Hello,

We build small pick-and-place and labelling machines, and sell the axes under our own name too. For the vertical axes we need a compact AC servo motor with a holding brake, position feedback and two fitted leads. We expect to take 20,000 a year and can pay about 90 euros each, ex works.

It runs from our 230 V drive: 140 W at 5,000 rpm, 6,000 rpm at most, 0.325 N m continuously at standstill and 0.76 N m at peak. The drive gives up to 4.9 A. The axis reverses all day, so rotor inertia must stay below 4.5e-6 kg m². With the power off, the motor must hold 0.32 N m. The brake supply is 24 V, less 10% at worst. Feedback is 2,000 lines a turn, index and three commutation signals, over RS-422 from 5 V.

It bolts to our 40 mm square flange: 30 H7 recess for a 2.5 mm pilot, and two M4 screws on a 46 mm circle. The shaft is 8 h6, 25 mm long, with a 3 x 3 x 16 key. Belts and couplings load it with 70 N radially at mid-key and 40 N axially, either way.

Behind the flange we have 125 mm. Motors sit side by side at 45 mm pitch. On one side only, cables may stand up to 35 mm from the axis, and they must run forward. Without leads the motor should weigh under 0.8 kg. The leads are 1 m long and end in circular plastic receptacles, sizes 13-9 and 17-28. They get snagged, so allow for an 80 N pull.

The air reaches 40 °C, and the motor sits on an aluminium plate of about 200 x 200 x 6 mm. There is paper dust and some washing down, so the body needs IP65. The shaft exit and connectors are shielded by our machine.

Regards,
Purchasing and axis development

# The design

## What the axis asks of a 40 mm motor

140 W at 5,000 rpm takes 140 / 524 = 0.27 N m, so the harder thermal case is 0.325 N m at standstill, with the brake held open. The other cases are 0.76 N m at peak, 70 N at mid-key, 40 N of thrust each way, and holding a load without power.

The length divides into 7.5 mm of front shield, 37.5 mm of stator frame, 46 mm of brake housing and 20 mm of encoder cap: 111 mm of the 125.

| Choice | Taken | Alternative | Why it loses |
|---|---|---|---|
| Winding | Twelve hinged teeth, wound open | One-piece ring, needle-wound | A 2 mm lane for the nozzle, instead of 0.5 mm, takes about 40% of the copper; 32 W of loss becomes about 54 W |
| Brake position | Between rotor and rear bearing | Behind the bearing | Friction dust would share a room with the encoder, or need a second wall |
| Encoder | Disc on the motor shaft | Complete unit with its own bearings | It could fit, but adds bearings and a coupling; the 90 euro aim decides |
| Sensing | Optical | Magnet on the shaft's end | The brake's flux leaks along the steel shaft to that very place |

## Torque without too much inertia

Core, magnets and balance plates make about 2.4e-6 kg m². Inertia grows with the fourth power of diameter, so a 22 mm rotor would nearly double that. I keep 18.6 mm over the magnets and make the stack 28 mm long. The glass tape brings the rotor to 18.9 mm, in a 19.6 mm bore: a running gap of 0.35 mm.

Eight poles and twelve teeth cog every 15 degrees. The magnets therefore stand in two rows, 7.5 degrees apart. One lamination serves both rows: its flats stand half that angle off its key, and one row is turned over.

Each tooth carries 68 turns of 0.315 mm wire in ordered layers, four teeth to a phase. I estimate 0.177 N m per ampere of phase amplitude, hence 0.328 N m at 1.85 A. At 4.9 A, where the teeth begin to saturate, I estimate 0.82 N m. The cold copper loss is 1.5 x 1.85² x 4.6 ohm = 24 W, or 32 W hot.

The laminations form a chain with 0.43 mm hinges at the rim. Once wound, it is rolled shut and shrunk into the frame. At the tightest fit, 0.076 mm on 37 mm, the frame sees up to 69,000 x 0.076 / 37 = 142 MPa. That is too near the yield of a porous casting, so the frame is a 6063-T6 extrusion, which yields at about 170 MPa or more. How much of that survives shrinking at 230 °C has to be tested.

## A shaft held at the front

The bearing centres are 83 mm apart and the belt load acts 17.8 mm ahead of the front one. The front bearing carries 85 N and the rear 15 N. Bending at the 8 mm seat is 70 x 17.8 / 50.3 = 25 MPa. Even tripled by the notch at the shoulder, that is far below the 250 MPa or so that C45 takes in rotating bending.

The 608 in front is shut in between a lip and a circlip. The 606 at the rear floats and is preloaded by a wave washer, so heat can lengthen the shaft. Outward thrust goes through a shaft shoulder; inward thrust relies on the front inner ring's press fit.

## Holding a load with the power off

Three springs of 18.7 N clamp a friction disc between a sliding armature and a fixed plate. Two faces at 11.5 mm radius, with a friction of 0.45, hold 2 x 0.45 x 56 x 0.0115 = 0.58 N m. At 60% of that friction, 0.35 N m remains.

The coil has to pull the armature across 0.2 mm. I estimate 104 N at 21.6 V with a hot coil, and 65 N once wear has opened the gap to 0.3 mm. The three spacers are non-magnetic, so they don't lead flux past the gap. Spacer, armature and disc are each finished to 0.01 mm, which avoids shimming.

## Reading 2,000 lines at 0.2 mm

At 9 mm radius the lines have a pitch of 0.028 mm. Light within 1.5 degrees blurs by 2 x 0.2 x tan 1.5° = 0.010 mm across the gap, so the gap is set with a foil. The disc's hub turns freely on the shaft until its set screw is tightened, through a window in the dust ring. Commutation can thus be set at any angle, and the base's slots trim the last degrees.

## Pieces and processes

At 20,000 a year, dies and moulds pay for themselves, and what they shape is machined only on working faces and holes.

| Pieces | Material | Process | What it asks of the shape |
|---|---|---|---|
| Shield, housing, cap, encoder base | A380 | Die casting, machined seats | Draft, cored pockets |
| Stator frame | 6063-T6 | Extruded, bored | One outline throughout |
| Stator, rotor laminations | M270-35A, M400-50A | Stamped | Flat outlines; the stator's joints are lanced |
| Shaft | C45 | Turned, milled, ground | Steps falling from a central collar |
| Brake body | Sintered steel, without carbon | Pressed | Pocket open at one end |
| Brake hub | Sintered steel | Pressed, bore reamed | Spline along the press |
| Armature, fixed plate | DC01 | Stamped, ground | Open notches |
| Brake spacers | 303 | Turned, ground | Plain tube |
| Friction disc | Bakelite friction compound | Hot-pressed, faced, broached | Solid, without a carrier |
| Insulators, outlets, dust ring | PBT-GF30 | Injection moulding | Draft; windows with leaning edges |
| Outlet seals | NBR | Rubber moulding | Gasket, bush and grommet in one |
| Balance plates; disc hub | Brass C260; 6061-T6 | Stamped; turned | Room for balancing cuts; one chucking |
| Boards | FR4 | Etched, soldered | On the main board, notches for screwdriver and plug |

Brake springs are coiled from spring steel; end papers and labels are die-cut. Bearings, magnets, winding wire, code disc, reticle, photodiode array, emitter, line drivers, connectors, O-rings and screws are bought.

## Leads that survive a snag

Both leads leave underneath and run forward. A ring crimped on each jacket bears on a rib in its outlet, so a pull doesn't reach the cores. The power cores run unbroken through a notch that is open at the housing's seam; the housing can slide on after soldering. The feedback plug passes a 9 x 7 mm window in the cap. One slack turn of its cores lets the cap come off far enough to unplug it.

## Building from the front, servicing from the rear

1. Build the rotor, stator, brake and front end as groups.
2. Press the front end onto the rotor, backing the shaft so that no press force crosses the balls. Lower the stator over it.
3. Release the brake and slide it onto its hub in full view. Solder the power cores and press on the rear bearing.
4. Slide on the housing, screw the brake to it and tighten the two tie screws.
5. Build and phase the encoder, then fit cap, earth lug, seals, outlets and connectors.

Four screws open the encoder for service. Brake and bearings are factory work, because the power cores are soldered and the bearings pressed on.

## Check against the brief

| Target | Verdict |
|---|---|
| 0.325 and 0.76 N m, 140 W, 6,000 rpm | To be tested; estimates are 0.328 and 0.82 N m |
| 40 °C air | Missed for a row, which needs more cooling; to be tested for one motor on the plate: 40 W x 1.4 K/W puts the body at about 96 °C, and I estimate 116 °C in the class F winding on average; at standstill one phase can take two thirds of the copper loss and run hotter |
| Inertia 4.5e-6 kg m² | To be tested; estimate 3.7e-6 |
| Hold 0.32 N m, release at 21.6 V | To be tested; 0.58 N m new |
| 2,000 lines, index, commutation, RS-422 | To be tested; disc, reticle and detector provide the signals, and two quad drivers on the main board send all six. Many such drivers stop at 85 °C, so these are rated for 125 °C. They stand 1.75 mm high in the 4.2 mm behind the board |
| Flange, shaft, key, receptacles, 1 m leads | Met, but for the M4 socket heads, to be tested: they clear the body by only 0.1 mm, so no washers fit under them, and the 0.5 mm blend at the ear's floor would reach 0.4 mm under their edge and tilt them. A 7.2 mm spot face, 0.2 mm deep, cuts the blend away as far as the body, at 23 - 3.6 = 19.4 mm from the axis, and seats plain 7 mm heads flat; knurled heads, of up to 7.22 mm, would touch the body. The ear's sharper root has to be tested, and the 0.1 mm checked on painted frames at the extrusion's largest size |
| 125 mm behind the flange | Met, 111 mm |
| 45 mm pitch | Met, 40.1 mm with the side label |
| Cables within 35 mm | Met, 31 mm |
| Under 0.8 kg | Met on the mass budget, 0.68 kg |
| 70 N radial | Met, 25 MPa in the shaft and 85 N on a 608, which carries over 1,000 N at rest; with thrust and preload it turns under about 160 N, for (3,300 / 160)³ = 8,800 million turns |
| 40 N axial | Met outward, 40 N / 26.6 mm² = 1.5 MPa on the shaft's shoulder. To be tested inward, on the press fit: it can be as light as 0.001 mm, and needs retaining compound if it slips |
| 80 N on a lead | To be tested |
| IP65 body | To be tested |
| 90 euros | Not costed, which has to be done before release; served by the encoder without bearings and by cast and stamped parts |

These weak spots stay open:

- The body runs hot. The encoder's parts are rated for 105 °C, and nitrile is near its limit. The air round the encoder has to be measured, and the seals changed to HNBR if nitrile hardens. At 96 °C it also burns at a touch, which I don't accept: the machine needs a fixed guard that keeps hands off the motors and lets air through. The temperatures have to be tested behind it, with neighbours running at 45 mm pitch. So close, they share a plate, and two at full standstill torque could bring it to 40 + 2 x 40 x 1.4 = 152 °C: a row needs more cooling before that test.
- The loosest shrink fit is 0.035 mm, and heat takes about 0.03 mm of it. What is left has to be shown to hold 0.76 N m, or the bore made closer than H7.
- At a worn gap the brake coil has only about 10 N to spare over the springs. The release test has to include that gap; if it fails, the coil must pull harder.
- Braked, the shaft can rock about 1 degree. The buyer has to say whether the axis allows it.
- The rear seam, which the cores' notch crosses, has no O-ring and depends on liquid gasket. Should it leak in the IP65 test, it needs a moulded seal.

## Hot body, shared plate

The model that follows still lacks the guard and the added cooling for a row. Both hold up the motor's release. Guard, cooling and plain screw heads have to be agreed with the buyer, whose machine carries them. Still to be worked out are the guard's openings and its distance from the motors, and the plate or fan that gives each motor 1.4 K/W of its own.

design.py (build123d, millimetres) builds the pieces and their assembly, and ends with product, the parts list, where each made piece names the folder of its shop programs. Its other words: bodies: what moves as one, the first standing still; joins: how the copies of a body hold; joints: a tree, each at 0 in the pose drawn; after: joints that move first; holds_by: the pair that keeps a setting, or hand, or load; stops: copies that meet at the end of a range; springs: their two ends; cables: drawn only; order: each copy with the way it comes from, and how far; show: about six seconds of the product at work; in_place: wound, tied or threaded where it sits; yearly: how many are made in a year; spec: the ratings, loads, sizes and flows of such a product; drives: what moves each axis; tools: tool points with their payload; tolerances: datums, sizes and fits that matter, by piece. Part 1 of 3:

FILE: design.py
"""Low-inertia AC servo motor: 40 mm flange, 140 W, 24 V holding brake, 2,000-line encoder, two 1 m leads.

Every piece is built along z, the motor's axis, with +z toward the shaft's tip and +y away from the outlets.
Sizes named ..._Z are stations along that axis, from the mounting face.
"""

import math

from build123d import *


# ---- Body
SQUARE, EDGE_R, BLEND_R = 40, 0.8, 0.5
BLOCK_HALF, WAIST_R, RELIEF_R = 12.3, 19.4, 3  # the relieved corners pass the head of an M4 socket screw
PILOT_D, PILOT_H = 29.99, 2.5  # 30 h7, the pilot of the 40 mm servo flange
MOUNT_CIRCLE, MOUNT_HOLE, EAR_T = 46, 4.5, 4.5  # PCD 46 for two M4 screws
SPOT_FACE_D, SPOT_FACE_DEPTH = 7.2, 0.2  # cuts the ear's blend away under a plain 7 mm head
SHIELD_L, FRAME_L, HOUSING_L, CAP_L = 7.5, 37.5, 46, 20
SHIELD_DRAFT, HOUSING_DRAFT, CORE_DRAFT = 1, 0.7, 3
MOUNT_ANGLES, TIE_ANGLES = (135, 315), (45, 225)
TIE_R, TIE_HOLE, TIE_L, LUG_L, TIE_WASHER_T = 23.5, 3, 50, 7, 0.6
FRAME_Z = -SHIELD_L
HOUSING_Z = FRAME_Z - FRAME_L
CAP_Z = HOUSING_Z - HOUSING_L
AXIS_HEIGHT = 31
LEAD_IN = 0.3
EDGE_BREAK = 0.3  # round the mounting face
SHUT_OFF = 4  # the lean of a moulded window's edges, where the tool's halves shut on each other
FRAME_BORE, STACK_STOP_D, STACK_STOP_AT = 37, 36, 2.8
SPIGOT_D, SPIGOT_L, SPIGOT_BORE = 36.97, 2.3, 33.6
REAR_SPIGOT_L, WINDING_ROOM_D, WINDING_ROOM_L = 1.3, 35.4, 3.3  # the spigot stays 0.8 behind the stack
SEAL_CORD, SEAL_DEPTH, SEAL_GROOVE_W, SEAL_GROOVE_AT = 1, 0.8, 1.3, 0.3
BODY_SEAL_ID, CAP_SEAL_ID = 35, 33
SHIELD_BOSS_R, SHIELD_WEB, LIP_RELIEF_D = 13.2, 3.5, 18
SHAFT_HOLE = 11  # passes the sleeve that presses the inner ring onto the shaft

# ---- Bearings: 608 locates, 606 floats on a wave washer
FRONT_BEARING, REAR_BEARING = (8, 22, 7), (6, 17, 6)  # bore, outside, width
FRONT_BEARING_Z = -5.8  # its rear face
CIRCLIP_GROOVE, CIRCLIP_SLOT, CIRCLIP_T, CIRCLIP_EDGE = 23, 1.1, 1, 1.5  # DIN 472
WAVE_OD, WAVE_ID, WAVE_T, WAVE_H = 16.6, 12.6, 0.2, 0.9
FLOAT_PLAY = 0.02
SHIM_D, SHIM_BORE = 21.9, 16  # DIN 988, picked so that the outer ring has under 0.05 of end play
SHIM_T = CIRCLIP_SLOT - CIRCLIP_T

# ---- Rear housing, from its seam
HOUSING_FLOOR, HOUSING_WALL, BRAKE_SEAT_L, BRAKE_SEAT_D = 37, 4, 8, 33.05
REAR_POCKET_R = (11.05, 16.5)
TOP_SETBACK, COLLAR_R = 2, 19.1
PAD_HALF, PAD_L = 9.5, 21
BRAKE_Z = HOUSING_Z - HOUSING_FLOOR
REAR_BEARING_Z = BRAKE_Z - 0.4 - REAR_BEARING[2]
POWER_OUTLET_AT, POWER_NOTCH_AT, POWER_NOTCH_W, EARTH_AT = 5, 5.1, 6.5, 15.5

# ---- Encoder cap, from its seam
CAP_R, CAP_DRAFT, CAP_EDGE_R, CAP_FLANGE_T = 18.8, 1, 1.5, 2.5
CAP_EAR_X, CAP_EAR_HALF, CAP_PAD_Y = 19.4, 11.7, 21.7
CAP_SCREW_X, CAP_SCREW_Y = 17.8, 10.2
CAP_INNER_R, CAP_INNER_DRAFT, CAP_END_T, CAP_RECESS_R = 16.6, 1.5, 1.8, 17.8
FEEDBACK_OUTLET_AT = 13
FEEDBACK_WINDOW, FEEDBACK_WINDOW_X = (9, 7), 1  # passes the lead's plug end first, 4.5 x 2.7 with its cores laid beside it

# ---- Stator: a chain of 12 teeth, wound while it lies open and then rolled shut
TEETH, STATOR_SHEETS, STATOR_SHEET_T = 12, 80, 0.35  # with their varnish; the stack is counted and pressed to length within 0.2
STATOR_D, STATOR_BORE = 37.06, 19.6  # shrunk into the frame, 37 H7/u6
TOOTH_W, SHOE_HALF, SHOE_X, TOOTH_X, YOKE_X = 2.6, 2, 10.15, 10.95, 16
HINGE_R, JOINT_W, PARTING_W = 18.1, 0.02, 0.8  # the yoke is lanced from each slot to its hinge, without a gap
PEG_R, PEG_HOLE, PEG_D, PEG_L = 16.6, 1, 0.9, 1.4
STACK_L = STATOR_SHEETS * STATOR_SHEET_T
STACK_Z = -14.9  # its front face
STACK_REAR_Z = STACK_Z - STACK_L
LINER_T, LINER_CUFF, LINER_LIP_GAP = 0.2, 2, 0.1  # the cuff stands out of the stack and laps the insulators
INSULATOR_R, FLANGE_H, FLANGE_GAP = 17.3, 4.5, 0.1
TIP_X, TIP_HALF, TIP_H = 9.95, 1.6, 4
COIL_X, COIL_BUILD = (11.15, 15.8), (1.22, 2.47)  # inner and outer end, and the winding's depth there
WIRE_D, WIRE_WRAP_D, WIRE_WRAP_H = 0.35, 1.2, 1
CROSSOVER_R, CROSSOVER_INSET, CROSSOVER_H, CROSSOVER_D = (11.9, 14.4), 5, 4.45, 0.6  # sleeved
PHASE_ANGLES = (240, 270, 300)  # the first tooth of U, V and W
END_PAPER_D, END_PAPER_BORE, END_PAPER_T = 35, 30.4, 0.25
TERMINAL_R, TERMINAL_D, TERMINAL_HOLE, TERMINAL_DEPTH = 10.55, 0.5, 0.46, 2
TERMINAL_COLLAR_D, TERMINAL_COLLAR_T, TERMINAL_TAIL = 1.2, 0.4, 0.8
RING_BOARD_T, RING_BOARD_R, RING_BOARD_HOLE = 1, (9, 15.5), 0.8
PHASE_PAD_R, PHASE_PAD_ANGLES, PHASE_PAD_HOLE = 13.4, (250, 270, 290), 0.8
RING_BOARD_Z = STACK_REAR_Z - TIP_H - WIRE_WRAP_H - TERMINAL_COLLAR_T

# ---- Rotor: 8 poles in two rows
SHAFT_D, SHAFT_OUT, TIP_CHAMFER = 7.995, 25, 0.5  # 8 h6
KEY, KEY_Z, KEY_DEPTH = (16, 3), 15.5, 1.8  # DIN 6885 A 3 x 3 x 16
KEYWAY_W, KEY_ANGLE = 2.98, 155  # 3 P9
BEARING_FIT = 0.005  # k5
CORE_BORE, CORE_SEAT_D, CORE_FLATS, ROTOR_SHEETS, ROTOR_SHEET_T = 10, 10.05, 14.6, 56, 0.5
CORE_KEY_W, CORE_KEY_R, CORE_KEYWAY_W, CORE_KEYWAY_R = 1.55, 4.4, 1.6, 4.3
POLES, ROW_SKEW, MAGNET_W, MAGNET_T, MAGNET_EDGE = 8, 7.5, 5.8, 2, 1.3
CORE_L = ROTOR_SHEETS * ROTOR_SHEET_T
MAGNET_D = CORE_FLATS + 2 * MAGNET_T
BALANCE_T, WRAP_T, WRAP_LAP = 2, 0.15, 1
COLLAR_Z = STACK_Z - CORE_L - BALANCE_T
SHAFT_COLLAR_D, SHAFT_NECK_D = 12, 7.5
HUB_L, HUB_BORE, HUB_SEAT_D, HUB_CLEARANCE = 9, 8, 7.98, 1  # keyed and bonded, clear of the armature
SEAT_LEAD_IN, SPLINE_LEAD_IN, PUNCH_LAND = 0.2, 0.4, 0.2
HUB_KEY, HUB_KEY_DEPTH, HUB_KEYWAY = (8, 2), 1.2, 1  # DIN 6885 A 2 x 2 x 8
SPLINES, SPLINE_R, SPLINE_W = 12, (6.6, 7.8), (2.1, 1.5)  # root and tip
FLANK_PLAY, CREST_PLAY = 0.04, 0.15
SHAFT_END_Z, DISC_HUB_BORE, DISC_SEAT_D = -102.6, 5, 4.98
REAR_SEAT_Z = REAR_BEARING_Z - 1

# ---- Brake, from the rear face of its magnet body
BRAKE_D, BRAKE_BORE, BRAKE_BODY_L = 33, 8.2, 21
COIL_POCKET_R, COIL_POCKET_L = (8.2, 12), 16  # the floor carries the flux of core and shaft
BRAKE_PITCH_R, SPRING_PITCH_R, BRAKE_MOUNT_R = 14.5, 14.25, 14.2
SPACER_ANGLES, SPRING_ANGLES, BRAKE_MOUNT_ANGLES, BRAKE_LEAD_ANGLE = (0, 120, 240), (60, 180, 300), (70, 190, 310), 270
LEAD_SLOT_W, LEAD_NOTCH_R = 3, 13.4
AIR_GAP, ARMATURE_T, DISC_T, PLATE_T = 0.2, 2.4, 3.2, 1.4  # spacers, armature and disc are finished to 0.01
DISC_D, DISC_FACE_BORE, DISC_RELIEF, ARMATURE_BORE, PLATE_BORE = 25, 21, 0.2, 8.4, 16.6
SPACER_D, SPACER_BORE, GUIDE_HOLE, GUIDE_NOTCH_W, PLATE_NOTCH_W = 3.42, 2.1, 3.5, 2.5, 2.2
SPRING_D, SPRING_WIRE, SPRING_COILS, SPRING_FREE, SPRING_POCKET_D, SPRING_POCKET_L = 2.8, 0.55, 17, 16.1, 3, 12  # 18.7 N each
WINDING_R, WINDING_L = (8.4, 11.8), COIL_POCKET_L - 0.4
SPACER_L = AIR_GAP + ARMATURE_T + DISC_T
SPRING_FITTED = SPRING_POCKET_L + AIR_GAP
POLE_Z = BRAKE_Z + BRAKE_BODY_L
DISC_Z = POLE_Z + AIR_GAP + ARMATURE_T
HUB_Z = DISC_Z + HUB_CLEARANCE + HUB_L
PLATE_Z = POLE_Z + SPACER_L

# ---- Encoder
BOARD_T = 1
BASE_D, BASE_T, BASE_BORE, BASE_PILOT_D, BASE_PILOT_L, BASE_PILOT_PLAY = 33, 2, 8, 12, 1.2, 0.04
BASE_SLOT_R, BASE_SLOT_ANGLES, BASE_SLOT_SWING, BASE_SLOT_W = 14.3, (160, 340), 6, 2.3
DETECTOR_SCREW_R, DETECTOR_SCREW_ANGLES, DETECTOR_BOSS_D, DETECTOR_BOSS_H = 14, (57, 123), 4, 0.8
DETECTOR_R, DETECTOR_HALF, DETECTOR_Y, SENSOR_ROOM = 16.1, 9.7, 5.2, (5.4, 2)
TRACK_R, CODE_DISC_D, CODE_DISC_BORE, CODE_DISC_T, CODE_DISC_AT = 9, 21, 8, 0.8, 1.4
ARRAY_W, ARRAY_T, RETICLE_T, READ_GAP = 4, 0.9, 0.4, 0.2  # the gap is set with a foil, chrome to chrome
SET_SCREW_AT, SET_SCREW_L, KEY_WINDOW_W = 4.8, 2.5, 2.4
DISC_HUB_L, DISC_FLANGE_D, DISC_FLANGE_T, DISC_HUB_D = 7.2, 11, 0.8, 10
DUST_RING_R, DUST_RING_L, DUST_RING_DRAFT = (11.1, 12.1), 11, 1
POST_R, POST_ANGLES, POST_D, POST_BOARD_HOLE = 13.7, (20, 200), 4.4, 2.2
HOLDER_D, HOLDER_L, LED_D, LED_L, LENS_H, LED_PITCH, LED_HOLE = 6.4, 5.8, 4.4, 5.5, 1.2, 2.54, 0.9
DRIVER_NOTCH_AT, DRIVER_NOTCH_R = 15.2, 3.4  # a 3 mm driver reaches the base's screws over their whole swing
MAIN_BOARD_R, PLUG_NOTCH_HALF, PLUG_NOTCH_Y, SOCKET_Y = 15.7, 10.2, -9, -5.6
HEADER_Y, HEADER_PINS, HEADER_PITCH, HEADER_HOLE = 13.7, 8, 1.27, 0.65
HEADER_PIN_W, HEADER_PIN_L, HEADER_TAIL, HEADER_W, HEADER_H, HEADER_SOCKET_H = 0.4, 9, 0.3, 2.1, 2.5, 4.3
SOCKET_WAYS, SOCKET_SIZE = 15, (17, 4.3, 2.9)  # JST SH, 1 mm pitch
LINE_DRIVER_X, LINE_DRIVER_Y = 5.2, 2.7  # between the lead's socket and the emitter
BASE_Z = CAP_Z - BASE_T
DETECTOR_Z = BASE_Z - DETECTOR_BOSS_H
MAIN_BOARD_Z = BASE_Z - DUST_RING_L
CODE_DISC_Z = DETECTOR_Z - BOARD_T - ARRAY_T - RETICLE_T - READ_GAP
DISC_HUB_Z = CODE_DISC_Z + CODE_DISC_AT

# ---- Cable outlets: x along the lead, z away from the motor, the origin between the two screws
LEAD_D = 6.5
OUTLET_REAR, OUTLET_HALF, OUTLET_WALL, OUTLET_DRAFT = -4.8, 9, 1.3, 1
OUTLET_SCREW_Y, OUTLET_SEAT_H, OUTLET_RECESS_R = 7, 3.6, 2.2
OUTLET_TAIL, OUTLET_TAIL_HALF, OUTLET_TAIL_H = -15.3, 4.8, 5.6
ROOF_R, ROOM_CORNER_R, RIB_ROOT_R = OUTLET_WALL / 2, 1, 0.3  # inside corners
GASKET_FREE_T, GASKET_T = 1, 0.8  # as moulded, and with the outlet's feet down on the metal
BUSH_R, BUSH_BORE, BUSH_INSIDE, BUSH_OUTSIDE, BUSH_COLLAR_T = 4.1, 6.2, 3.1, 1.5, 1.5
RIB_AT, RIB_T, JACKET_INSIDE = 3.2, 1.1, 7  # from the outlet's front
CRIMP_RING_D, CRIMP_RING_BORE, CRIMP_RING_L = 7.6, 6.1, 2.5  # as crimped into the jacket
POWER_OUTLET = dict(height=AXIS_HEIGHT - SQUARE / 2, front=14.5, nose=0, tail=True)
FEEDBACK_OUTLET = dict(height=AXIS_HEIGHT - CAP_PAD_Y, front=10.5, nose=3, tail=False)
SLEEVE_T, POWER_SLEEVE_L, FEEDBACK_SLEEVE_L = 0.8, 2.2, 5
EARTH_LUG_T, EARTH_LUG_L, LOCK_WASHER_T = 0.5, 5.8, 0.4

# ---- Labels, blank
LABEL, CAP_LABEL, LABEL_T, LABEL_R = (28, 21), (19.5, 10.5), 0.1, 0.8
TOP_LABEL_AT, SIDE_LABEL_AT = (4.5, -24.5), (-5, -27)  # across and along

# ---- Circular plastic receptacles, shell sizes 13-9 and 17-28: z runs from the mating face to the lead
POWER_SHELL = dict(nose=20.5, mouth=17, collar=28, flats=22, body=21, nut=24, neck=20.5, rib_to=41, neck_to=55, clamp=24, ears=13.5, screws=9.5, grip=7.5, pin=1.6)
FEEDBACK_SHELL = dict(nose=26, mouth=22.5, collar=32, flats=28.5, body=24, nut=28, neck=21, rib_to=36, neck_to=46, clamp=20, ears=13.5, screws=10, grip=LEAD_D, pin=1)
NOSE_L, SHELL_COLLAR_T, NUT_AT, CLAMP_L, MOUTH_L, PIN_TIP_AT = 12, 2.5, 27, 7, 11, 2
NOSE_LEAD, NOSE_STARTS, NOSE_THREAD_H, NUT_RIBS, CLAMP_GAP, CLAMP_EAR_T = 9, 3, 0.8, 8, 1.5, 4.5
POWER_PINS = [(-3.6, 3.6), (0, 3.6), (3.6, 3.6), (0, 0), (-3.6, -4), (3.6, -4)]  # U, V, W, earth, brake +, brake -
FEEDBACK_PINS = [(3.1 * (k - (count - 1) / 2), y) for count, y in ((6, -1.5), (6, 1.5), (3, 4.5)) for k in range(count)]
POWER_POSE = dict(at=(-200.5, -23.5, 28.9), heading=53, dip=15, roll=110, clamp_roll=125)
FEEDBACK_POSE = dict(at=(-151.7, -22.8, 25.5), heading=63, dip=17.5, roll=-21, clamp_roll=-4)

CLEARANCE = {1.6: 1.8, 2: 2.3, 2.5: 2.9}
PITCH = {1.6: 0.35, 2: 0.4, 2.5: 0.45, 3: 0.5}
TAP_DEPTH = {1.6: 4.2, 2: 4.8}  # blind holes
OUTLET_THREAD = (3, 3.6)  # tapped and drilled depth: the outlets' screws don't pierce the wall
UP = (Align.CENTER, Align.CENTER, Align.MIN)


def polar(radius, angle):
    return radius * math.cos(math.radians(angle)), radius * math.sin(math.radians(angle))


def around(radius, angles, z=0):
    return [(*polar(radius, angle), z) for angle in angles]


def slope(length, degrees):
    return length * math.tan(math.radians(degrees))


def turned(*points):
    """Half a section through the axis, from (radius, z) points."""
    with BuildSketch(Plane.XZ) as section:
        Polygon(*points, align=None)
    return section.sketch


def tap_drill_depth(d):
    return TAP_DEPTH[d] + 2 * PITCH[d]


def blind_thread(d, depths=None):
    """A tapped blind hole with its drill point, from z = 0 downward."""
    core, (tapped, deep) = (d - PITCH[d]) / 2, depths or (TAP_DEPTH[d], tap_drill_depth(d))
    with BuildPart() as hole:
        revolve(turned((0, 0), (d / 2, 0), (d / 2, -tapped), (core, -tapped), (core, -deep), (0, -deep - slope(core, 20))), Axis.Z)
    return hole.part


# ======== Body
def body_section(relieved):
    """The square with the corners at these angles relieved for the screws."""
    with BuildSketch() as section:
        Rectangle(SQUARE, SQUARE)
        with Locations(*[polar(SQUARE / math.sqrt(2), angle) for angle in relieved]):
            Rectangle(SQUARE - 2 * BLOCK_HALF, SQUARE - 2 * BLOCK_HALF, mode=Mode.SUBTRACT)
        Circle(WAIST_R)
        fillet([v for v in section.vertices() if math.hypot(v.X, v.Y) < WAIST_R + 0.1], RELIEF_R)
        fillet([v for v in section.vertices() if max(abs(v.X), abs(v.Y)) > SQUARE / 2 - 0.01], EDGE_R)
    return section.sketch


def spigot_outline():
    """The shield's spigot with its O-ring groove, from the seam to its tip."""
    r, root = SPIGOT_D / 2, FRAME_BORE / 2 - SEAL_DEPTH
    steps = [(r, 0), (r, SEAL_GROOVE_AT), (root, SEAL_GROOVE_AT), (root, SEAL_GROOVE_AT + SEAL_GROOVE_W), (r, SEAL_GROOVE_AT + SEAL_GROOVE_W), (r, SPIGOT_L - LEAD_IN), (r - LEAD_IN, SPIGOT_L)]
    return [(radius, FRAME_Z - along) for radius, along in steps]


SHIELD_BOSS_Z = FRONT_BEARING_Z - CIRCLIP_SLOT - CIRCLIP_EDGE
FRONT_LIP_Z = FRONT_BEARING_Z + FRONT_BEARING[2]


def shield_pocket(past=0):
    """The cored ring between the bearing boss and the spigot."""
    mouth = FRAME_Z - SPIGOT_L
    lean, flare = slope(-mouth - SHIELD_WEB, CORE_DRAFT), slope(past, CORE_DRAFT)
    with BuildSketch(Plane.XZ) as section:
        Polygon((SHIELD_BOSS_R - flare, mouth - past), (SPIGOT_BORE / 2 + flare, mouth - past), (SPIGOT_BORE / 2 - lean, -SHIELD_WEB), (SHIELD_BOSS_R + lean, -SHIELD_WEB), align=None)
        fillet(section.vertices().group_by(Axis.Y)[-1], EDGE_R)
    return section.sketch


def ear_recesses():
    """The corners behind the two ears, blended into their floors."""
    with BuildPart() as recesses:
        with BuildSketch(Plane.XY.offset(-EAR_T)) as corners:
            with Locations(*[polar(SQUARE / math.sqrt(2), angle) for angle in MOUNT_ANGLES]):
                Rectangle(SQUARE - 2 * BLOCK_HALF, SQUARE - 2 * BLOCK_HALF)
            Circle(WAIST_R, mode=Mode.SUBTRACT)
            fillet([v for v in corners.vertices() if math.hypot(v.X, v.Y) < WAIST_R + 0.1], RELIEF_R)
        extrude(amount=-SHIELD_L, taper=-SHIELD_DRAFT)
        fillet(recesses.edges().group_by(Axis.Z)[-1], BLEND_R)
    return recesses.part


def shield_flange(length=SHIELD_L):
    with BuildPart() as flange:
        with BuildSketch():
            RectangleRounded(SQUARE, SQUARE, EDGE_R)
        extrude(amount=-length, taper=SHIELD_DRAFT)
        add(ear_recesses(), mode=Mode.SUBTRACT)
        rims = flange.edges().filter_by_position(Axis.Z, -EAR_T - 0.01, -EAR_T + 0.01).filter_by(lambda e: max(abs(e.center().X), abs(e.center().Y)) > WAIST_R)
        fillet(rims, BLEND_R)
    return flange.part


def make_front_shield():
    seat, groove, tip = FRONT_BEARING[1] / 2, CIRCLIP_GROOVE / 2, FRAME_Z - SPIGOT_L
    with BuildPart() as shield:
        add(shield_flange())
        chamfer(shield.edges().group_by(Axis.Z)[-1], EDGE_BREAK)
        revolve(turned((0, 0), (PILOT_D / 2, 0), (PILOT_D / 2, PILOT_H - LEAD_IN), (PILOT_D / 2 - LEAD_IN, PILOT_H), (0, PILOT_H)), Axis.Z)
        revolve(turned((0, FRAME_Z), *spigot_outline(), (SHIELD_BOSS_R + 1, tip), (SHIELD_BOSS_R + 1, SHIELD_BOSS_Z), (0, SHIELD_BOSS_Z)), Axis.Z)
        revolve(shield_pocket(), Axis.Z, mode=Mode.SUBTRACT)
        revolve(turned((0, PILOT_H), (SHAFT_HOLE / 2, PILOT_H), (SHAFT_HOLE / 2, FRONT_LIP_Z + LEAD_IN), (LIP_RELIEF_D / 2, FRONT_LIP_Z + LEAD_IN), (LIP_RELIEF_D / 2, FRONT_LIP_Z),
                       (seat, FRONT_LIP_Z), (seat, FRONT_BEARING_Z), (groove, FRONT_BEARING_Z), (groove, FRONT_BEARING_Z - CIRCLIP_SLOT), (seat, FRONT_BEARING_Z - CIRCLIP_SLOT),
                       (seat, SHIELD_BOSS_Z + LEAD_IN), (seat + LEAD_IN, SHIELD_BOSS_Z), (0, SHIELD_BOSS_Z)), Axis.Z, mode=Mode.SUBTRACT)
        with Locations(*around(MOUNT_CIRCLE / 2, MOUNT_ANGLES, SPOT_FACE_DEPTH - EAR_T)):
            Cylinder(SPOT_FACE_D / 2, EAR_T, align=(Align.CENTER, Align.CENTER, Align.MAX), mode=Mode.SUBTRACT)
            Cylinder(MOUNT_HOLE / 2, EAR_T, align=UP, mode=Mode.SUBTRACT)
            Cone(MOUNT_HOLE / 2 + LEAD_IN, MOUNT_HOLE / 2, LEAD_IN, align=UP, mode=Mode.SUBTRACT)
        with Locations(*around(TIE_R, TIE_ANGLES)):
            Hole(2.5 / 2)  # M2.5 for the tie screws
    return shield.part


def make_stator_frame():
    r, stop = FRAME_BORE / 2, STACK_STOP_D / 2
    with BuildPart() as frame:
        extrude(body_section(MOUNT_ANGLES), amount=-FRAME_L)
        revolve(turned((0, 0), (r + LEAD_IN, 0), (r, -LEAD_IN), (r, -STACK_STOP_AT), (stop, -STACK_STOP_AT), (stop, STACK_Z - FRAME_Z), (r, STACK_Z - FRAME_Z),
                       (r, LEAD_IN - FRAME_L), (r + LEAD_IN, -FRAME_L), (0, -FRAME_L)), Axis.Z, mode=Mode.SUBTRACT)
        with Locations(*around(TIE_R, TIE_ANGLES)):
            Hole(TIE_HOLE / 2)
    return frame.part


CAP_SCREWS = [(sx * CAP_SCREW_X, sy * CAP_SCREW_Y) for sx in (-1, 1) for sy in (-1, 1)]
WAVE_SEAT = REAR_BEARING_Z - WAVE_H - HOUSING_Z


def housing_outside(length=HOUSING_L):
    """The tapered body with its two lugs and the step at the end of its top."""
    with BuildPart() as body:
        extrude(body_section(MOUNT_ANGLES + TIE_ANGLES), amount=-length, taper=HOUSING_DRAFT)
        with BuildSketch():
            with Locations(*[polar(SQUARE / math.sqrt(2) * 3 / 4, angle) for angle in TIE_ANGLES]):
                RectangleRounded(SQUARE / 4, SQUARE / 4, EDGE_R)
        extrude(amount=-LUG_L, taper=HOUSING_DRAFT)
        step = TOP_SETBACK - HOUSING_L
        revolve(turned((COLLAR_R, step), (SQUARE, step), (SQUARE, -length), (COLLAR_R - slope(length + step, CORE_DRAFT), -length)).rotate(Axis.Z, 45), Axis.Z, 90, mode=Mode.SUBTRACT)
        fillet(body.edges().filter_by_position(Axis.Z, step - 0.01, step + 0.01).sort_by(Axis.Y)[-1], LEAD_IN)
    return body.part


def housing_pocket(length=HOUSING_L):
    """The cored ring behind the rear wall, less the two bosses for the encoder's screws."""
    floor, (inner, outer) = -HOUSING_FLOOR - HOUSING_WALL, REAR_POCKET_R
    lean, flare = slope(HOUSING_L + floor, CORE_DRAFT), slope(length - HOUSING_L, CORE_DRAFT)
    with BuildPart() as pocket:
        revolve(turned((inner - flare, -length), (outer + flare, -length), (outer - lean, floor), (inner + lean, floor)), Axis.Z)
        with BuildSketch(Plane.XY.offset(floor)):
            with PolarLocations(BASE_SLOT_R, 2, BASE_SLOT_ANGLES[0]):
                Rectangle(2 * (outer - inner), outer - inner)
        extrude(amount=-length - floor, taper=CORE_DRAFT, mode=Mode.SUBTRACT)
    return pocket.part


def housing_bore():
    """The bore from the spigot's tip to the rear face."""
    seat, step = (REAR_BEARING[1] + FLOAT_PLAY) / 2, BRAKE_SEAT_L - HOUSING_FLOOR
    return [(WINDING_ROOM_D / 2, REAR_SPIGOT_L), (WINDING_ROOM_D / 2, -WINDING_ROOM_L), (SPIGOT_BORE / 2 + LEAD_IN, -WINDING_ROOM_L), (SPIGOT_BORE / 2, -WINDING_ROOM_L - LEAD_IN),
            (SPIGOT_BORE / 2, step + 1), (BRAKE_SEAT_D / 2, step), (BRAKE_SEAT_D / 2, -HOUSING_FLOOR), (seat + LEAD_IN, -HOUSING_FLOOR),
            (seat, -HOUSING_FLOOR - LEAD_IN), (seat, WAVE_SEAT), (BASE_PILOT_D / 2, WAVE_SEAT), (BASE_PILOT_D / 2, -HOUSING_L)]


def underside(y, z):
    """A plane on the face that carries an outlet: x toward the shaft's tip, z away from the motor."""
    return Plane(origin=(0, -y, z), x_dir=(0, 0, 1), z_dir=(0, -1, 0))


def make_rear_housing():
    with BuildPart() as housing:
        add(housing_outside())
        with BuildSketch(underside(SQUARE / 2, -PAD_L / 2)):
            Rectangle(PAD_L, 2 * PAD_HALF)  # level seat for the power outlet
        extrude(amount=-1)
        revolve(turned((0, 0), (SPIGOT_D / 2, 0), (SPIGOT_D / 2, REAR_SPIGOT_L - LEAD_IN), (SPIGOT_D / 2 - LEAD_IN, REAR_SPIGOT_L), (0, REAR_SPIGOT_L)), Axis.Z)
        revolve(turned((0, REAR_SPIGOT_L), *housing_bore(), (0, -HOUSING_L)), Axis.Z, mode=Mode.SUBTRACT)
        add(housing_pocket(), mode=Mode.SUBTRACT)
        with Locations(*around(TIE_R, TIE_ANGLES, -LUG_L)):
            Cylinder(CLEARANCE[2.5] / 2, LUG_L, align=UP, mode=Mode.SUBTRACT)
        with Locations(*around(BRAKE_MOUNT_R, BRAKE_MOUNT_ANGLES, -HOUSING_FLOOR - HOUSING_WALL)):
            Cylinder(CLEARANCE[2] / 2, HOUSING_WALL, align=UP, mode=Mode.SUBTRACT)
        with Locations(*[Pos(x, y, -HOUSING_L) * Rot(180, 0, 0) for x, y in CAP_SCREWS]):
            add(blind_thread(1.6), mode=Mode.SUBTRACT)
        with Locations(*[Pos(at) * Rot(180, 0, 0) for at in around(BASE_SLOT_R, BASE_SLOT_ANGLES, -HOUSING_L)]):
            add(blind_thread(2), mode=Mode.SUBTRACT)
        with BuildSketch(underside(SQUARE / 2, 0)):
            SlotCenterToCenter(2 * POWER_NOTCH_AT, POWER_NOTCH_W)  # open at the seam, so that the housing slides on over the soldered cores
            with Locations((-EARTH_AT, 0)):
                Circle(3 / 2)  # M3 for the earth lug
        extrude(amount=-SQUARE / 4, mode=Mode.SUBTRACT)
        with Locations(underside(SQUARE / 2, -POWER_OUTLET_AT)), Locations((0, -OUTLET_SCREW_Y), (0, OUTLET_SCREW_Y)):
            add(blind_thread(2, OUTLET_THREAD), mode=Mode.SUBTRACT)
    return housing.part


def cap_outside(pad_y=CAP_PAD_Y, pad_lean=0):
    """Barrel, ears and outlet pad."""
    with BuildPart() as cap:
        with BuildSketch() as barrel:
            Circle(CAP_R)
            Rectangle(2 * PAD_HALF, pad_y + 1, align=(Align.CENTER, Align.MAX))
            fillet([v for v in barrel.vertices() if -pad_y < v.Y < -1], CAP_EDGE_R)
        extrude(amount=-CAP_L, taper=CAP_DRAFT)
        fillet(cap.edges().group_by(Axis.Z)[0].filter_by(lambda e: e.center().Y > -pad_y), CAP_EDGE_R)
        with BuildSketch(Plane.YZ):
            Polygon((-pad_y, 0), (pad_lean - pad_y, -CAP_L), (-SQUARE, -CAP_L), (-SQUARE, 0), align=None)
        extrude(amount=SQUARE, both=True, mode=Mode.SUBTRACT)
        with BuildSketch():
            RectangleRounded(2 * CAP_EAR_X, 2 * CAP_EAR_HALF, EDGE_R)
        extrude(amount=-CAP_FLANGE_T, taper=CAP_DRAFT)
        fillet(cap.edges().filter_by_position(Axis.Z, -CAP_FLANGE_T - 0.01, -CAP_FLANGE_T + 0.01).filter_by(lambda e: math.hypot(e.center().X, e.center().Y) > CAP_R), BLEND_R)
    return cap.part


def cap_inside():
    deep = CAP_L - CAP_END_T
    with BuildSketch(Plane.XZ) as section:
        Polygon((0, 0), (CAP_RECESS_R, 0), (CAP_RECESS_R - slope(SEAL_DEPTH, CORE_DRAFT), -SEAL_DEPTH), (CAP_INNER_R, -SEAL_DEPTH),
                (CAP_INNER_R - slope(deep, CAP_INNER_DRAFT), -deep), (0, -deep), align=None)
        fillet(section.vertices().group_by(Axis.Y)[0].sort_by(Axis.X)[-1], EDGE_R)
    return section.sketch


def make_encoder_cap():
    with BuildPart() as cap:
        add(cap_outside())
        revolve(cap_inside(), Axis.Z, mode=Mode.SUBTRACT)
        with Locations(*[(x, y, -CAP_FLANGE_T) for x, y in CAP_SCREWS]):
            Cylinder(CLEARANCE[1.6] / 2, CAP_FLANGE_T, align=UP, mode=Mode.SUBTRACT)
        with BuildSketch(underside(CAP_PAD_Y, -FEEDBACK_OUTLET_AT)):
            with Locations((FEEDBACK_WINDOW_X, 0)):
                SlotOverall(*FEEDBACK_WINDOW)
        extrude(amount=-SQUARE / 4, mode=Mode.SUBTRACT)
        with Locations(underside(CAP_PAD_Y, -FEEDBACK_OUTLET_AT)), Locations((0, -OUTLET_SCREW_Y), (0, OUTLET_SCREW_Y)):
            add(blind_thread(2, OUTLET_THREAD), mode=Mode.SUBTRACT)
    return cap.part


# ======== Stator
SLOT_ANGLE = 360 / TEETH


def in_slot(along, off):
    """A point on the middle line of the slot that follows the tooth on +x, and off it toward that tooth."""
    return polar(math.hypot(along, off), SLOT_ANGLE / 2 - math.degrees(math.atan2(off, along)))


def across_slot(point):
    return polar(math.hypot(*point), SLOT_ANGLE - math.degrees(math.atan2(point[1], point[0])))


def both_sides(side, *middle):
    return [*side, *middle, *[across_slot(p) for p in reversed(side)]]


def beside_middle(x, off):
    """The point at x that lies this far short of the slot's middle line."""
    return x, slope(x, SLOT_ANGLE / 2) - off / math.cos(math.radians(SLOT_ANGLE / 2))


SLOT_SIDE = [(SHOE_X, SHOE_HALF), (TOOTH_X, TOOTH_W / 2), (YOKE_X, TOOTH_W / 2)]
SLOT_FLOOR = beside_middle(YOKE_X, 0)
TOOTH_ANGLES = [SLOT_ANGLE * k for k in range(TEETH)]


def slot_punch():
    """The whole slot, with its opening into the bore."""
    mouth = (STATOR_BORE / 2 - 1, SHOE_HALF - slope(SHOE_X - STATOR_BORE / 2 + 1, SLOT_ANGLE / 2))
    return both_sides([mouth, *SLOT_SIDE], SLOT_FLOOR)


def make_stator_lamination():
    """Twelve segments that hang together by eleven hinges at the rim; a notch takes the twelfth away."""
    with BuildPart() as sheet:
        with BuildSketch():
            Circle(STATOR_D / 2)
            Circle(STATOR_BORE / 2, mode=Mode.SUBTRACT)
            with PolarLocations(0, TEETH):
                Polygon(*slot_punch(), align=None, mode=Mode.SUBTRACT)
            with PolarLocations(YOKE_X, TEETH, SLOT_ANGLE / 2):
                Rectangle(HINGE_R - YOKE_X, JOINT_W, align=(Align.MIN, Align.CENTER), mode=Mode.SUBTRACT)
            with PolarLocations(HINGE_R, 1, SLOT_ANGLE / 2):
                Rectangle(PARTING_W, PARTING_W, align=(Align.MIN, Align.CENTER), mode=Mode.SUBTRACT)
            with PolarLocations(PEG_R, TEETH):
                Circle(PEG_HOLE / 2, mode=Mode.SUBTRACT)
        extrude(amount=STATOR_SHEET_T)
    return sheet.part


def make_slot_liner():
    """Its lips close the slot's mouth. Its pleat unfolds while the chain lies open, and then parts the two phases in the slot."""
    mouth, floor, flank = math.hypot(SHOE_X, SHOE_HALF), YOKE_X - LINER_T, TOOTH_W / 2 + LINER_T
    outside = [in_slot(mouth, LINER_LIP_GAP), *SLOT_SIDE]
    inside = [in_slot(mouth + LINER_T, LINER_LIP_GAP), (SHOE_X + LINER_T, SHOE_HALF + LINER_T / 2), (TOOTH_X + LINER_T / 2, flank), (floor, flank),
              beside_middle(floor, LINER_T), in_slot(mouth + 2 * LINER_T, LINER_T)]
    with BuildPart() as liner:
        with BuildSketch():
            Polygon(*both_sides(outside, SLOT_FLOOR), *reversed(both_sides(inside)), align=None)
        extrude(amount=STACK_L + 2 * LINER_CUFF)
    return liner.part


def make_end_insulator():
    """Carries the tooth's outline on between the cuffs of two liners, with a tip and a flange that hold the end turns."""
    half = TOOTH_W / 2
    shoulder = TOOTH_X - (TIP_HALF - half) * (TOOTH_X - SHOE_X) / (SHOE_HALF - half)
    tip = [(TIP_X, TIP_HALF), (shoulder, TIP_HALF), (TOOTH_X, half), (COIL_X[0], half)]
    flange = [beside_middle(YOKE_X, FLANGE_GAP), beside_middle(INSULATOR_R + 1, FLANGE_GAP)]
    with BuildPart() as insulator:
        with BuildSketch():
            Polygon(*[(x, -y) for x, y in tip], *reversed(tip), align=None)
        extrude(amount=TIP_H, taper=0.5)
        with BuildSketch():
            Polygon(*[(x, -y) for x, y in flange], *reversed(flange), align=None)
            Circle(INSULATOR_R, mode=Mode.INTERSECT)
        extrude(amount=FLANGE_H, taper=0.5)
        with Locations((TERMINAL_R, 0)):
            Box(PEG_R - TERMINAL_R, TOOTH_W, LINER_CUFF, align=(Align.MIN, Align.CENTER, Align.MIN))  # the arm under the end turns
        with Locations((PEG_R, 0)):
            Cylinder(PEG_D / 2, PEG_L, align=(Align.CENTER, Align.CENTER, Align.MAX))
        with Locations((TERMINAL_R, 0, TIP_H)):
            Hole(TERMINAL_HOLE / 2, TERMINAL_DEPTH)
    return insulator.part


def make_terminal_pin():
    """Barbed; the wire is wrapped under its collar, and the board stands on it."""
    r, seat = TERMINAL_D / 2, WIRE_WRAP_H + TERMINAL_COLLAR_T
    top = seat + RING_BOARD_T + TERMINAL_TAIL
    with BuildPart() as pin:
        revolve(turned((0, -TERMINAL_DEPTH), (r, -TERMINAL_DEPTH), (r, WIRE_WRAP_H), (TERMINAL_COLLAR_D / 2, WIRE_WRAP_H), (TERMINAL_COLLAR_D / 2, seat), (r, seat),
                       (r, top - LEAD_IN), (r / 2, top), (0, top)), Axis.Z)
    return pin.part


def tooth_coil():
    """68 turns in ordered layers round the tooth on +x."""
    wide, long = TOOTH_W + 2 * LINER_T, STACK_L + 2 * LINER_CUFF
    with BuildPart() as coil:
        for x, build in zip(COIL_X, COIL_BUILD):
            with BuildSketch(Plane.YZ.offset(x)):
                RectangleRounded(wide + 2 * build, long + 2 * build, build)
        loft(ruled=True)
        Box(2 * YOKE_X, wide, long, mode=Mode.SUBTRACT)
    return coil.part


def make_coil():
    """One phase from one wire: a coil on every third tooth, sleeved crossovers at the rear, and both ends wrapped on their pins."""
    step, rear = 3 * SLOT_ANGLE, Plane.XY.offset(-STACK_L / 2)
    count = TEETH // 3
    ends = [polar(CROSSOVER_R[0], CROSSOVER_INSET), polar(CROSSOVER_R[1], step - CROSSOVER_INSET)]
    with BuildPart() as wire:
        with BuildSketch(rear.offset(-CROSSOVER_H)):
            with BuildLine(mode=Mode.PRIVATE) as path:
                ThreePointArc(ends[0], polar(sum(CROSSOVER_R) / 2, step / 2), ends[1])
            SlotArc(path.wire(), CROSSOVER_D)
        extrude(amount=-CROSSOVER_D)
        with BuildSketch(rear.offset(-CROSSOVER_H)):
            with Locations(*ends):
                Circle(WIRE_D / 2)
        extrude(amount=CROSSOVER_H - LINER_CUFF - COIL_BUILD[0] / 2)
    with BuildPart() as end:
        with Locations(rear.offset(-TIP_H - WIRE_WRAP_H)), Locations((TERMINAL_R, 0)):
            add(ring(WIRE_WRAP_D, TERMINAL_D, WIRE_WRAP_H))
        with BuildSketch(Plane((TERMINAL_R + WIRE_WRAP_D / 2 - WIRE_D / 2, 0, -STACK_L / 2 - TIP_H - WIRE_WRAP_H / 2), z_dir=(1, 0, 0.6))):
            Circle(WIRE_D / 2)
        extrude(amount=COIL_BUILD[1])
    with BuildPart() as phase:
        with PolarLocations(0, count):
            add(tooth_coil())
        with Locations(*[Rot(0, 0, step * k) for k in range(count - 1)]):
            add(wire.part)
        with Locations(Rot(0, 0, 0), Rot(0, 0, step * (count - 1))):
            add(end.part)
    return phase.part


def make_end_paper():
    """Lies on the flanges, between the end turns and the aluminium."""
    return ring(END_PAPER_D, END_PAPER_BORE, END_PAPER_T)


def make_connection_board():
    with BuildPart() as board:
        with BuildSketch():
            Circle(RING_BOARD_R[1])
            Circle(RING_BOARD_R[0], mode=Mode.SUBTRACT)
            with PolarLocations(TERMINAL_R, TEETH):
                Circle(RING_BOARD_HOLE / 2, mode=Mode.SUBTRACT)
            with Locations(*around(PHASE_PAD_R, PHASE_PAD_ANGLES)):
                Circle(PHASE_PAD_HOLE / 2, mode=Mode.SUBTRACT)
        extrude(amount=RING_BOARD_T)
    return board.part


# ======== Rotor
FRONT_SEAT_Z = FRONT_LIP_Z + 1
HUB_KEY_Z = HUB_Z - HUB_L / 2
SEAT_ENDS = (HUB_Z - HUB_L, REAR_SEAT_Z)  # where the hub and the rear bearing go on
CORE_KEYWAY_Z = (COLLAR_Z + BALANCE_T, FRONT_BEARING_Z)


def shaft_steps():
    """Diameter, front end and rear end of each step, from the tip."""
    ends = [SHAFT_OUT, FRONT_SEAT_Z, FRONT_BEARING_Z, STACK_Z + BALANCE_T + 1, COLLAR_Z, HUB_Z, HUB_Z - HUB_L, REAR_BEARING_Z + REAR_BEARING[2], REAR_SEAT_Z, SHAFT_END_Z]
    sizes = [SHAFT_D, FRONT_BEARING[0] + BEARING_FIT, CORE_BORE - 0.1, CORE_SEAT_D, SHAFT_COLLAR_D, HUB_SEAT_D, SHAFT_NECK_D, REAR_BEARING[0] + BEARING_FIT, DISC_SEAT_D]
    return list(zip(sizes, ends, ends[1:]))


def make_shaft():
    outline = [(d / 2, z) for d, front, rear in shaft_steps() for z in (front, rear)]
    with BuildPart() as shaft:
        revolve(turned((0, SHAFT_OUT), *outline, (0, SHAFT_END_Z)), Axis.Z)
        chamfer(shaft.edges().filter_by(GeomType.CIRCLE).group_by(Axis.Z)[-1], TIP_CHAMFER)
        chamfer(shaft.edges().filter_by(GeomType.CIRCLE).group_by(Axis.Z)[0], LEAD_IN / 2)
        for z in SEAT_ENDS:
            chamfer(shaft.edges().filter_by(GeomType.CIRCLE).filter_by_position(Axis.Z, z - 0.01, z + 0.01).sort_by(SortBy.RADIUS)[-1], SEAT_LEAD_IN)
        with BuildSketch(Plane.YZ.offset(SHAFT_D / 2 - KEY_DEPTH)):
            with Locations((0, KEY_Z + KEY[0] / 2)):
                SlotOverall(2 * KEY[0], KEYWAY_W, rotation=90)  # runs out at the tip
        extrude(amount=SHAFT_D, mode=Mode.SUBTRACT)
        with BuildSketch(Plane.YZ.offset(HUB_BORE / 2 - HUB_KEY_DEPTH)):
            with Locations((0, HUB_KEY_Z)):
                SlotOverall(*HUB_KEY, rotation=90)
        extrude(amount=SHAFT_D, mode=Mode.SUBTRACT)
        with BuildSketch(Plane.YZ.offset(CORE_KEYWAY_R)):
            with Locations((0, sum(CORE_KEYWAY_Z) / 2)):
                SlotCenterToCenter(CORE_KEYWAY_Z[1] - CORE_KEYWAY_Z[0], CORE_KEYWAY_W, rotation=90)  # clocks the rotor's laminations
        extrude(amount=SHAFT_D, mode=Mode.SUBTRACT)
    return shaft.part


def make_rotor_lamination():
    """Its flats stand half the skew off its key, so that a row which is turned over stands the whole skew off the other."""
    with BuildPart() as sheet:
        with BuildSketch():
            RegularPolygon(CORE_FLATS / 2, POLES, major_radius=False, rotation=180 / POLES + ROW_SKEW / 2)
            Circle(CORE_BORE / 2, mode=Mode.SUBTRACT)
            with Locations((CORE_KEY_R, 0)):
                Rectangle(CORE_KEY_W, CORE_KEY_W, align=(Align.MIN, Align.CENTER))
        extrude(amount=ROTOR_SHEET_T)
    return sheet.part


def make_magnet():
    """Flat underneath and thinned toward its edges, against cogging."""
    foot, half = CORE_FLATS / 2, MAGNET_W / 2
    with BuildPart() as magnet:
        with BuildSketch():
            with BuildLine():
                Polyline((foot + MAGNET_EDGE, half), (foot, half), (foot, -half), (foot + MAGNET_EDGE, -half))
                ThreePointArc((foot + MAGNET_EDGE, -half), (foot + MAGNET_T, 0), (foot + MAGNET_EDGE, half))
            make_face()
        extrude(amount=CORE_L / 2)
    return magnet.part


def ring(outside, bore, length):
    with BuildPart() as part:
        with BuildSketch():
            Circle(outside / 2)
            Circle(bore / 2, mode=Mode.SUBTRACT)
        extrude(amount=length)
    return part.part


def make_balance_plate():
    return ring(MAGNET_D, CORE_BORE, BALANCE_T)


def make_magnet_wrap():
    return ring(MAGNET_D + 2 * WRAP_T, MAGNET_D, CORE_L + 2 * WRAP_LAP)


def parallel_key(length, size):
    with BuildPart() as key:
        with BuildSketch():
            SlotOverall(length, size)
        extrude(amount=size)
        chamfer(key.edges().group_by(Axis.Z)[0] + key.edges().group_by(Axis.Z)[-1], 0.2)
    return key.part


def make_output_key():
    return parallel_key(*KEY)


def make_hub_key():
    return parallel_key(*HUB_KEY)


def bearing_ring(size, outer):
    bore, outside, width = size
    race = (bore + 0.32 * (outside - bore)) / 2
    if not outer:
        return ring(2 * race, bore, width)
    rim = outside / 2 - 0.13 * (outside - bore)
    with BuildPart() as part:
        revolve(turned((outside / 2, 0), (outside / 2, width), (rim, width), (rim, width - 0.3), (race + 0.1, width - 0.3), (race + 0.1, 0.3), (rim, 0.3), (rim, 0)), Axis.Z)
    return part.part


def make_front_inner_ring():
    return bearing_ring(FRONT_BEARING, False)


def make_front_outer_ring():
    return bearing_ring(FRONT_BEARING, True)


def make_rear_inner_ring():
    return bearing_ring(REAR_BEARING, False)


def make_rear_outer_ring():
    return bearing_ring(REAR_BEARING, True)


def make_circlip():
    """DIN 472 22 x 1, sprung into its groove."""
    outer, lug, back, hole, gap = CIRCLIP_GROOVE / 2, 4.2, 2.5, 2, 5.1
    reach, across = outer - lug + hole, gap / 2 + hole
    turn = math.asin(across / reach)
    with BuildPart() as clip:
        with BuildSketch() as flat:
            Circle(outer + back)
            with Locations((0, -0.2 * back)):
                Circle(outer - 0.8 * back, mode=Mode.SUBTRACT)
            with Locations(Rot(0, 0, math.degrees(turn)) * Pos(-gap / 4, -outer)):
                Rectangle(2 * hole + gap / 2, 2 * lug)
            mirror(about=Plane.YZ)
            Circle(outer, mode=Mode.INTERSECT)
            Rectangle(gap, 2 * outer, align=(Align.CENTER, Align.MAX), mode=Mode.SUBTRACT)
            fillet(flat.vertices(), 0.2 * back)
            with Locations(*[(side * across, -reach * math.cos(turn)) for side in (-1, 1)]):
                Circle(hole / 2, mode=Mode.SUBTRACT)
        extrude(amount=CIRCLIP_T)
    return clip.part


def make_bearing_shim():
    return ring(SHIM_D, SHIM_BORE, SHIM_T)


def make_wave_washer():
    """Three waves, at its working height."""
    wave = (WAVE_H - WAVE_T) / 2
    edges = [Edge.make_spline([(*polar(d / 2, a), wave + polar(wave, 3 * a)[0]) for a in range(0, 360, 10)], periodic=True) for d in (WAVE_ID, WAVE_OD)]
    with BuildPart() as washer:
        extrude(Face.make_surface_from_curves(*edges), amount=WAVE_T, dir=(0, 0, 1))
    return washer.part


# ======== Brake
def spline_outline(flank_play=0, crest_play=0):
    """The hub's teeth, or with play the hole of the disc that slides on them."""
    (root, tip), (foot, crest) = SPLINE_R, SPLINE_W
    lean = (foot - crest) / 2 / (tip - root)
    side = [(x, foot / 2 - lean * (x - root) + flank_play * math.hypot(1, lean)) for x in (root + crest_play, tip + crest_play)]
    tooth = [*[(x, -y) for x, y in side], *reversed(side)]
    return [polar(math.hypot(x, y), 360 * k / SPLINES + math.degrees(math.atan2(y, x))) for k in range(SPLINES) for x, y in tooth]


def hub_hole(bore):
    with BuildSketch() as hole:
        Circle(bore / 2)
        Rectangle(HUB_BORE / 2 + HUB_KEYWAY, HUB_KEY[1], align=(Align.MIN, Align.CENTER))
    return hole.sketch


def make_brake_hub(bore=HUB_BORE):
    land = SPLINE_R[1] - PUNCH_LAND
    with BuildPart() as hub:
        with BuildSketch():
            Polygon(*spline_outline(), align=None)
        extrude(amount=HUB_L)
        revolve(turned((land - SPLINE_LEAD_IN, 0), (land, SPLINE_LEAD_IN), (BRAKE_D / 2, SPLINE_LEAD_IN), (BRAKE_D / 2, 0)), Axis.Z, mode=Mode.SUBTRACT)  # finds the disc
        extrude(hub_hole(bore), amount=HUB_L, mode=Mode.SUBTRACT)
    return hub.part


def coil_pocket():
    """The ring for the coil, and the slot for its leads."""
    with BuildSketch() as pocket:
        with PolarLocations(COIL_POCKET_R[0], 1, BRAKE_LEAD_ANGLE):
            Rectangle(BRAKE_D / 2, LEAD_SLOT_W, align=(Align.MIN, Align.CENTER))
        Circle(COIL_POCKET_R[1])
        Circle(COIL_POCKET_R[0], mode=Mode.SUBTRACT)
    return pocket.sketch


def make_brake_body():
    with BuildPart() as body:
        add(ring(BRAKE_D, BRAKE_BORE, BRAKE_BODY_L))
        extrude(Pos(0, 0, BRAKE_BODY_L) * coil_pocket(), amount=-COIL_POCKET_L, mode=Mode.SUBTRACT)
        with Locations(*around(SPRING_PITCH_R, SPRING_ANGLES, BRAKE_BODY_L - SPRING_POCKET_L)):
            Cylinder(SPRING_POCKET_D / 2, SPRING_POCKET_L, align=UP, mode=Mode.SUBTRACT)
        with Locations(*around(BRAKE_PITCH_R, SPACER_ANGLES, BRAKE_BODY_L)):
            add(blind_thread(2), mode=Mode.SUBTRACT)
        with Locations(*[Pos(at) * Rot(180, 0, 0) for at in around(BRAKE_MOUNT_R, BRAKE_MOUNT_ANGLES)]):
            add(blind_thread(2), mode=Mode.SUBTRACT)
    return body.part


def make_brake_coil():
    """Self-bonded on a mandrel and taped, so that copper fills the pocket."""
    return ring(2 * WINDING_R[1], 2 * WINDING_R[0], WINDING_L)

def make_brake_spring():
    """The room that the coil spring takes, as fitted."""
    return ring(SPRING_D, SPRING_D - 2 * SPRING_WIRE, SPRING_FITTED)


def notched_plate(bore, notch_w, thickness):
    """A brake plate with a notch at each spacer and one for the coil's leads."""
    with BuildPart() as plate:
        with BuildSketch():
            Circle(BRAKE_D / 2)
            Circle(bore / 2, mode=Mode.SUBTRACT)
            with PolarLocations(BRAKE_PITCH_R + notch_w, len(SPACER_ANGLES), SPACER_ANGLES[0]):
                SlotCenterToCenter(2 * notch_w, notch_w, mode=Mode.SUBTRACT)
            with PolarLocations(LEAD_NOTCH_R + 1.5 * LEAD_SLOT_W, 1, BRAKE_LEAD_ANGLE):
                SlotCenterToCenter(2 * LEAD_SLOT_W, LEAD_SLOT_W, mode=Mode.SUBTRACT)
        extrude(amount=thickness)
    return plate.part


def make_armature():
    with BuildPart() as armature:
        add(notched_plate(ARMATURE_BORE, GUIDE_NOTCH_W, ARMATURE_T))
        with Locations(*around(BRAKE_PITCH_R, SPACER_ANGLES)):
            Hole(GUIDE_HOLE / 2)  # reamed; slides on the spacers
    return armature.part


def make_fixed_plate():
    return notched_plate(PLATE_BORE, PLATE_NOTCH_W, PLATE_T)


def make_brake_spacer():
    return ring(SPACER_D, SPACER_BORE, SPACER_L)


def make_friction_disc(stock=0):
    """Solid friction compound, relieved so that it bears only at its rim; stock is what facing and broaching take."""
    face, web = DISC_FACE_BORE / 2, DISC_FACE_BORE / 2 - DISC_RELIEF - stock
    with BuildPart() as disc:
        revolve(turned((0, DISC_RELIEF), (web, DISC_RELIEF), (face, -stock), (DISC_D / 2, -stock), (DISC_D / 2, DISC_T + stock), (face, DISC_T + stock),
                       (web, DISC_T - DISC_RELIEF), (0, DISC_T - DISC_RELIEF)), Axis.Z)
        with BuildSketch():
            Polygon(*spline_outline(FLANK_PLAY - stock, CREST_PLAY - stock), align=None)
        extrude(amount=DISC_T, mode=Mode.SUBTRACT)
    return disc.part


# ======== Encoder
def base_slots():
    with BuildSketch() as slots:
        for angle in BASE_SLOT_ANGLES:
            with BuildLine(mode=Mode.PRIVATE) as path:
                CenterArc((0, 0), BASE_SLOT_R, angle - BASE_SLOT_SWING, 2 * BASE_SLOT_SWING)
            SlotArc(path.wire(), BASE_SLOT_W)
    return slots.sketch


def base_disc():
    """The plate with the two bosses that carry the detector board."""
    with BuildPart() as disc:
        revolve(turned((BASE_BORE / 2, -BASE_T), (BASE_D / 2 - slope(BASE_T, CORE_DRAFT), -BASE_T), (BASE_D / 2, 0), (BASE_BORE / 2, 0)), Axis.Z)
        with BuildSketch(Plane.XY.offset(-BASE_T)):
            with Locations(*around(DETECTOR_SCREW_R, DETECTOR_SCREW_ANGLES)):
                Circle(DETECTOR_BOSS_D / 2)
        extrude(amount=-DETECTOR_BOSS_H, taper=CORE_DRAFT)
    return disc.part


def make_encoder_base():
    pilot = (BASE_PILOT_D - BASE_PILOT_PLAY) / 2
    with BuildPart() as base:
        add(base_disc())
        revolve(turned((BASE_BORE / 2, 0), (pilot, 0), (pilot, BASE_PILOT_L - LEAD_IN), (pilot - LEAD_IN, BASE_PILOT_L), (BASE_BORE / 2, BASE_PILOT_L)), Axis.Z)
        extrude(base_slots(), amount=-BASE_T, mode=Mode.SUBTRACT)
        with Locations(*around(DETECTOR_SCREW_R, DETECTOR_SCREW_ANGLES)):
            Hole(1.6 / 2)
        with Locations(*around(POST_R, POST_ANGLES)):
            Hole(2 / 2)
    return base.part


HEADER_X = [HEADER_PITCH * (k - (HEADER_PINS - 1) / 2) for k in range(HEADER_PINS)]


def detector_outline():
    with BuildSketch() as outline:
        Circle(DETECTOR_R)
        with Locations((0, DETECTOR_Y)):
            Rectangle(2 * DETECTOR_HALF, DETECTOR_R, align=(Align.CENTER, Align.MIN), mode=Mode.INTERSECT)
    return outline.sketch


def make_detector_board():
    with BuildPart() as board:
        extrude(detector_outline(), amount=BOARD_T)
        with Locations(*around(DETECTOR_SCREW_R, DETECTOR_SCREW_ANGLES)):
            Hole(CLEARANCE[1.6] / 2)
        with Locations(*[(x, HEADER_Y) for x in HEADER_X]):
            Hole(HEADER_HOLE / 2)
    return board.part


MAIN_BOARD_POSTS = [180 - angle for angle in POST_ANGLES]  # the board's parts face the rear


def main_board_outline():
    with BuildSketch() as outline:
        Circle(MAIN_BOARD_R)
        with Locations((0, PLUG_NOTCH_Y)):
            RectangleRounded(2 * PLUG_NOTCH_HALF, MAIN_BOARD_R, 1, align=(Align.CENTER, Align.MAX), mode=Mode.SUBTRACT)
        with PolarLocations(DRIVER_NOTCH_AT, 2, 180 - BASE_SLOT_ANGLES[0]):
            Circle(DRIVER_NOTCH_R, mode=Mode.SUBTRACT)
    return outline.sketch


def make_main_board():
    with BuildPart() as board:
        extrude(main_board_outline(), amount=BOARD_T)
        with Locations(*around(POST_R, MAIN_BOARD_POSTS)):
            Hole(POST_BOARD_HOLE / 2)
        with Locations(*[(x, HEADER_Y) for x in HEADER_X]):
            Hole(HEADER_HOLE / 2)
        with Locations((-LED_PITCH / 2, TRACK_R), (LED_PITCH / 2, TRACK_R)):
            Hole(LED_HOLE / 2)  # the emitter's leads
    return board.part


def make_board_header():
    with BuildPart() as strip:
        Box(HEADER_PINS * HEADER_PITCH, HEADER_W, HEADER_H, align=UP)
        with Locations(*[(x, 0) for x in HEADER_X]):
            Box(HEADER_PIN_W, HEADER_PIN_W, HEADER_H, align=UP, mode=Mode.SUBTRACT)
    return strip.part


def make_header_pin():
    """Stands in the detector board, and reaches 2.8 into the socket on the main board."""
    with BuildPart() as pin:
        Box(HEADER_PIN_W, HEADER_PIN_W, HEADER_PIN_L, align=UP)
    return pin.part


def make_header_socket():
    with BuildPart() as socket:
        Box(HEADER_PINS * HEADER_PITCH + 0.4, HEADER_W, HEADER_SOCKET_H, align=UP)
        with Locations(*[(x, 0, 0.8) for x in HEADER_X]):
            Box(HEADER_PIN_W, HEADER_PIN_W, HEADER_SOCKET_H, align=UP, mode=Mode.SUBTRACT)
        with Locations(*[(x, 0, -BOARD_T - 1) for x in HEADER_X]):
            Box(HEADER_PIN_W, HEADER_PIN_W, BOARD_T + 1, align=UP)  # solder tails
    return socket.part


def square_chip(thickness):
    with BuildPart() as chip:
        Box(ARRAY_W, ARRAY_W, thickness, align=UP)
    return chip.part


def make_photodiode_array():
    return square_chip(ARRAY_T)


def make_reticle():
    return square_chip(RETICLE_T)
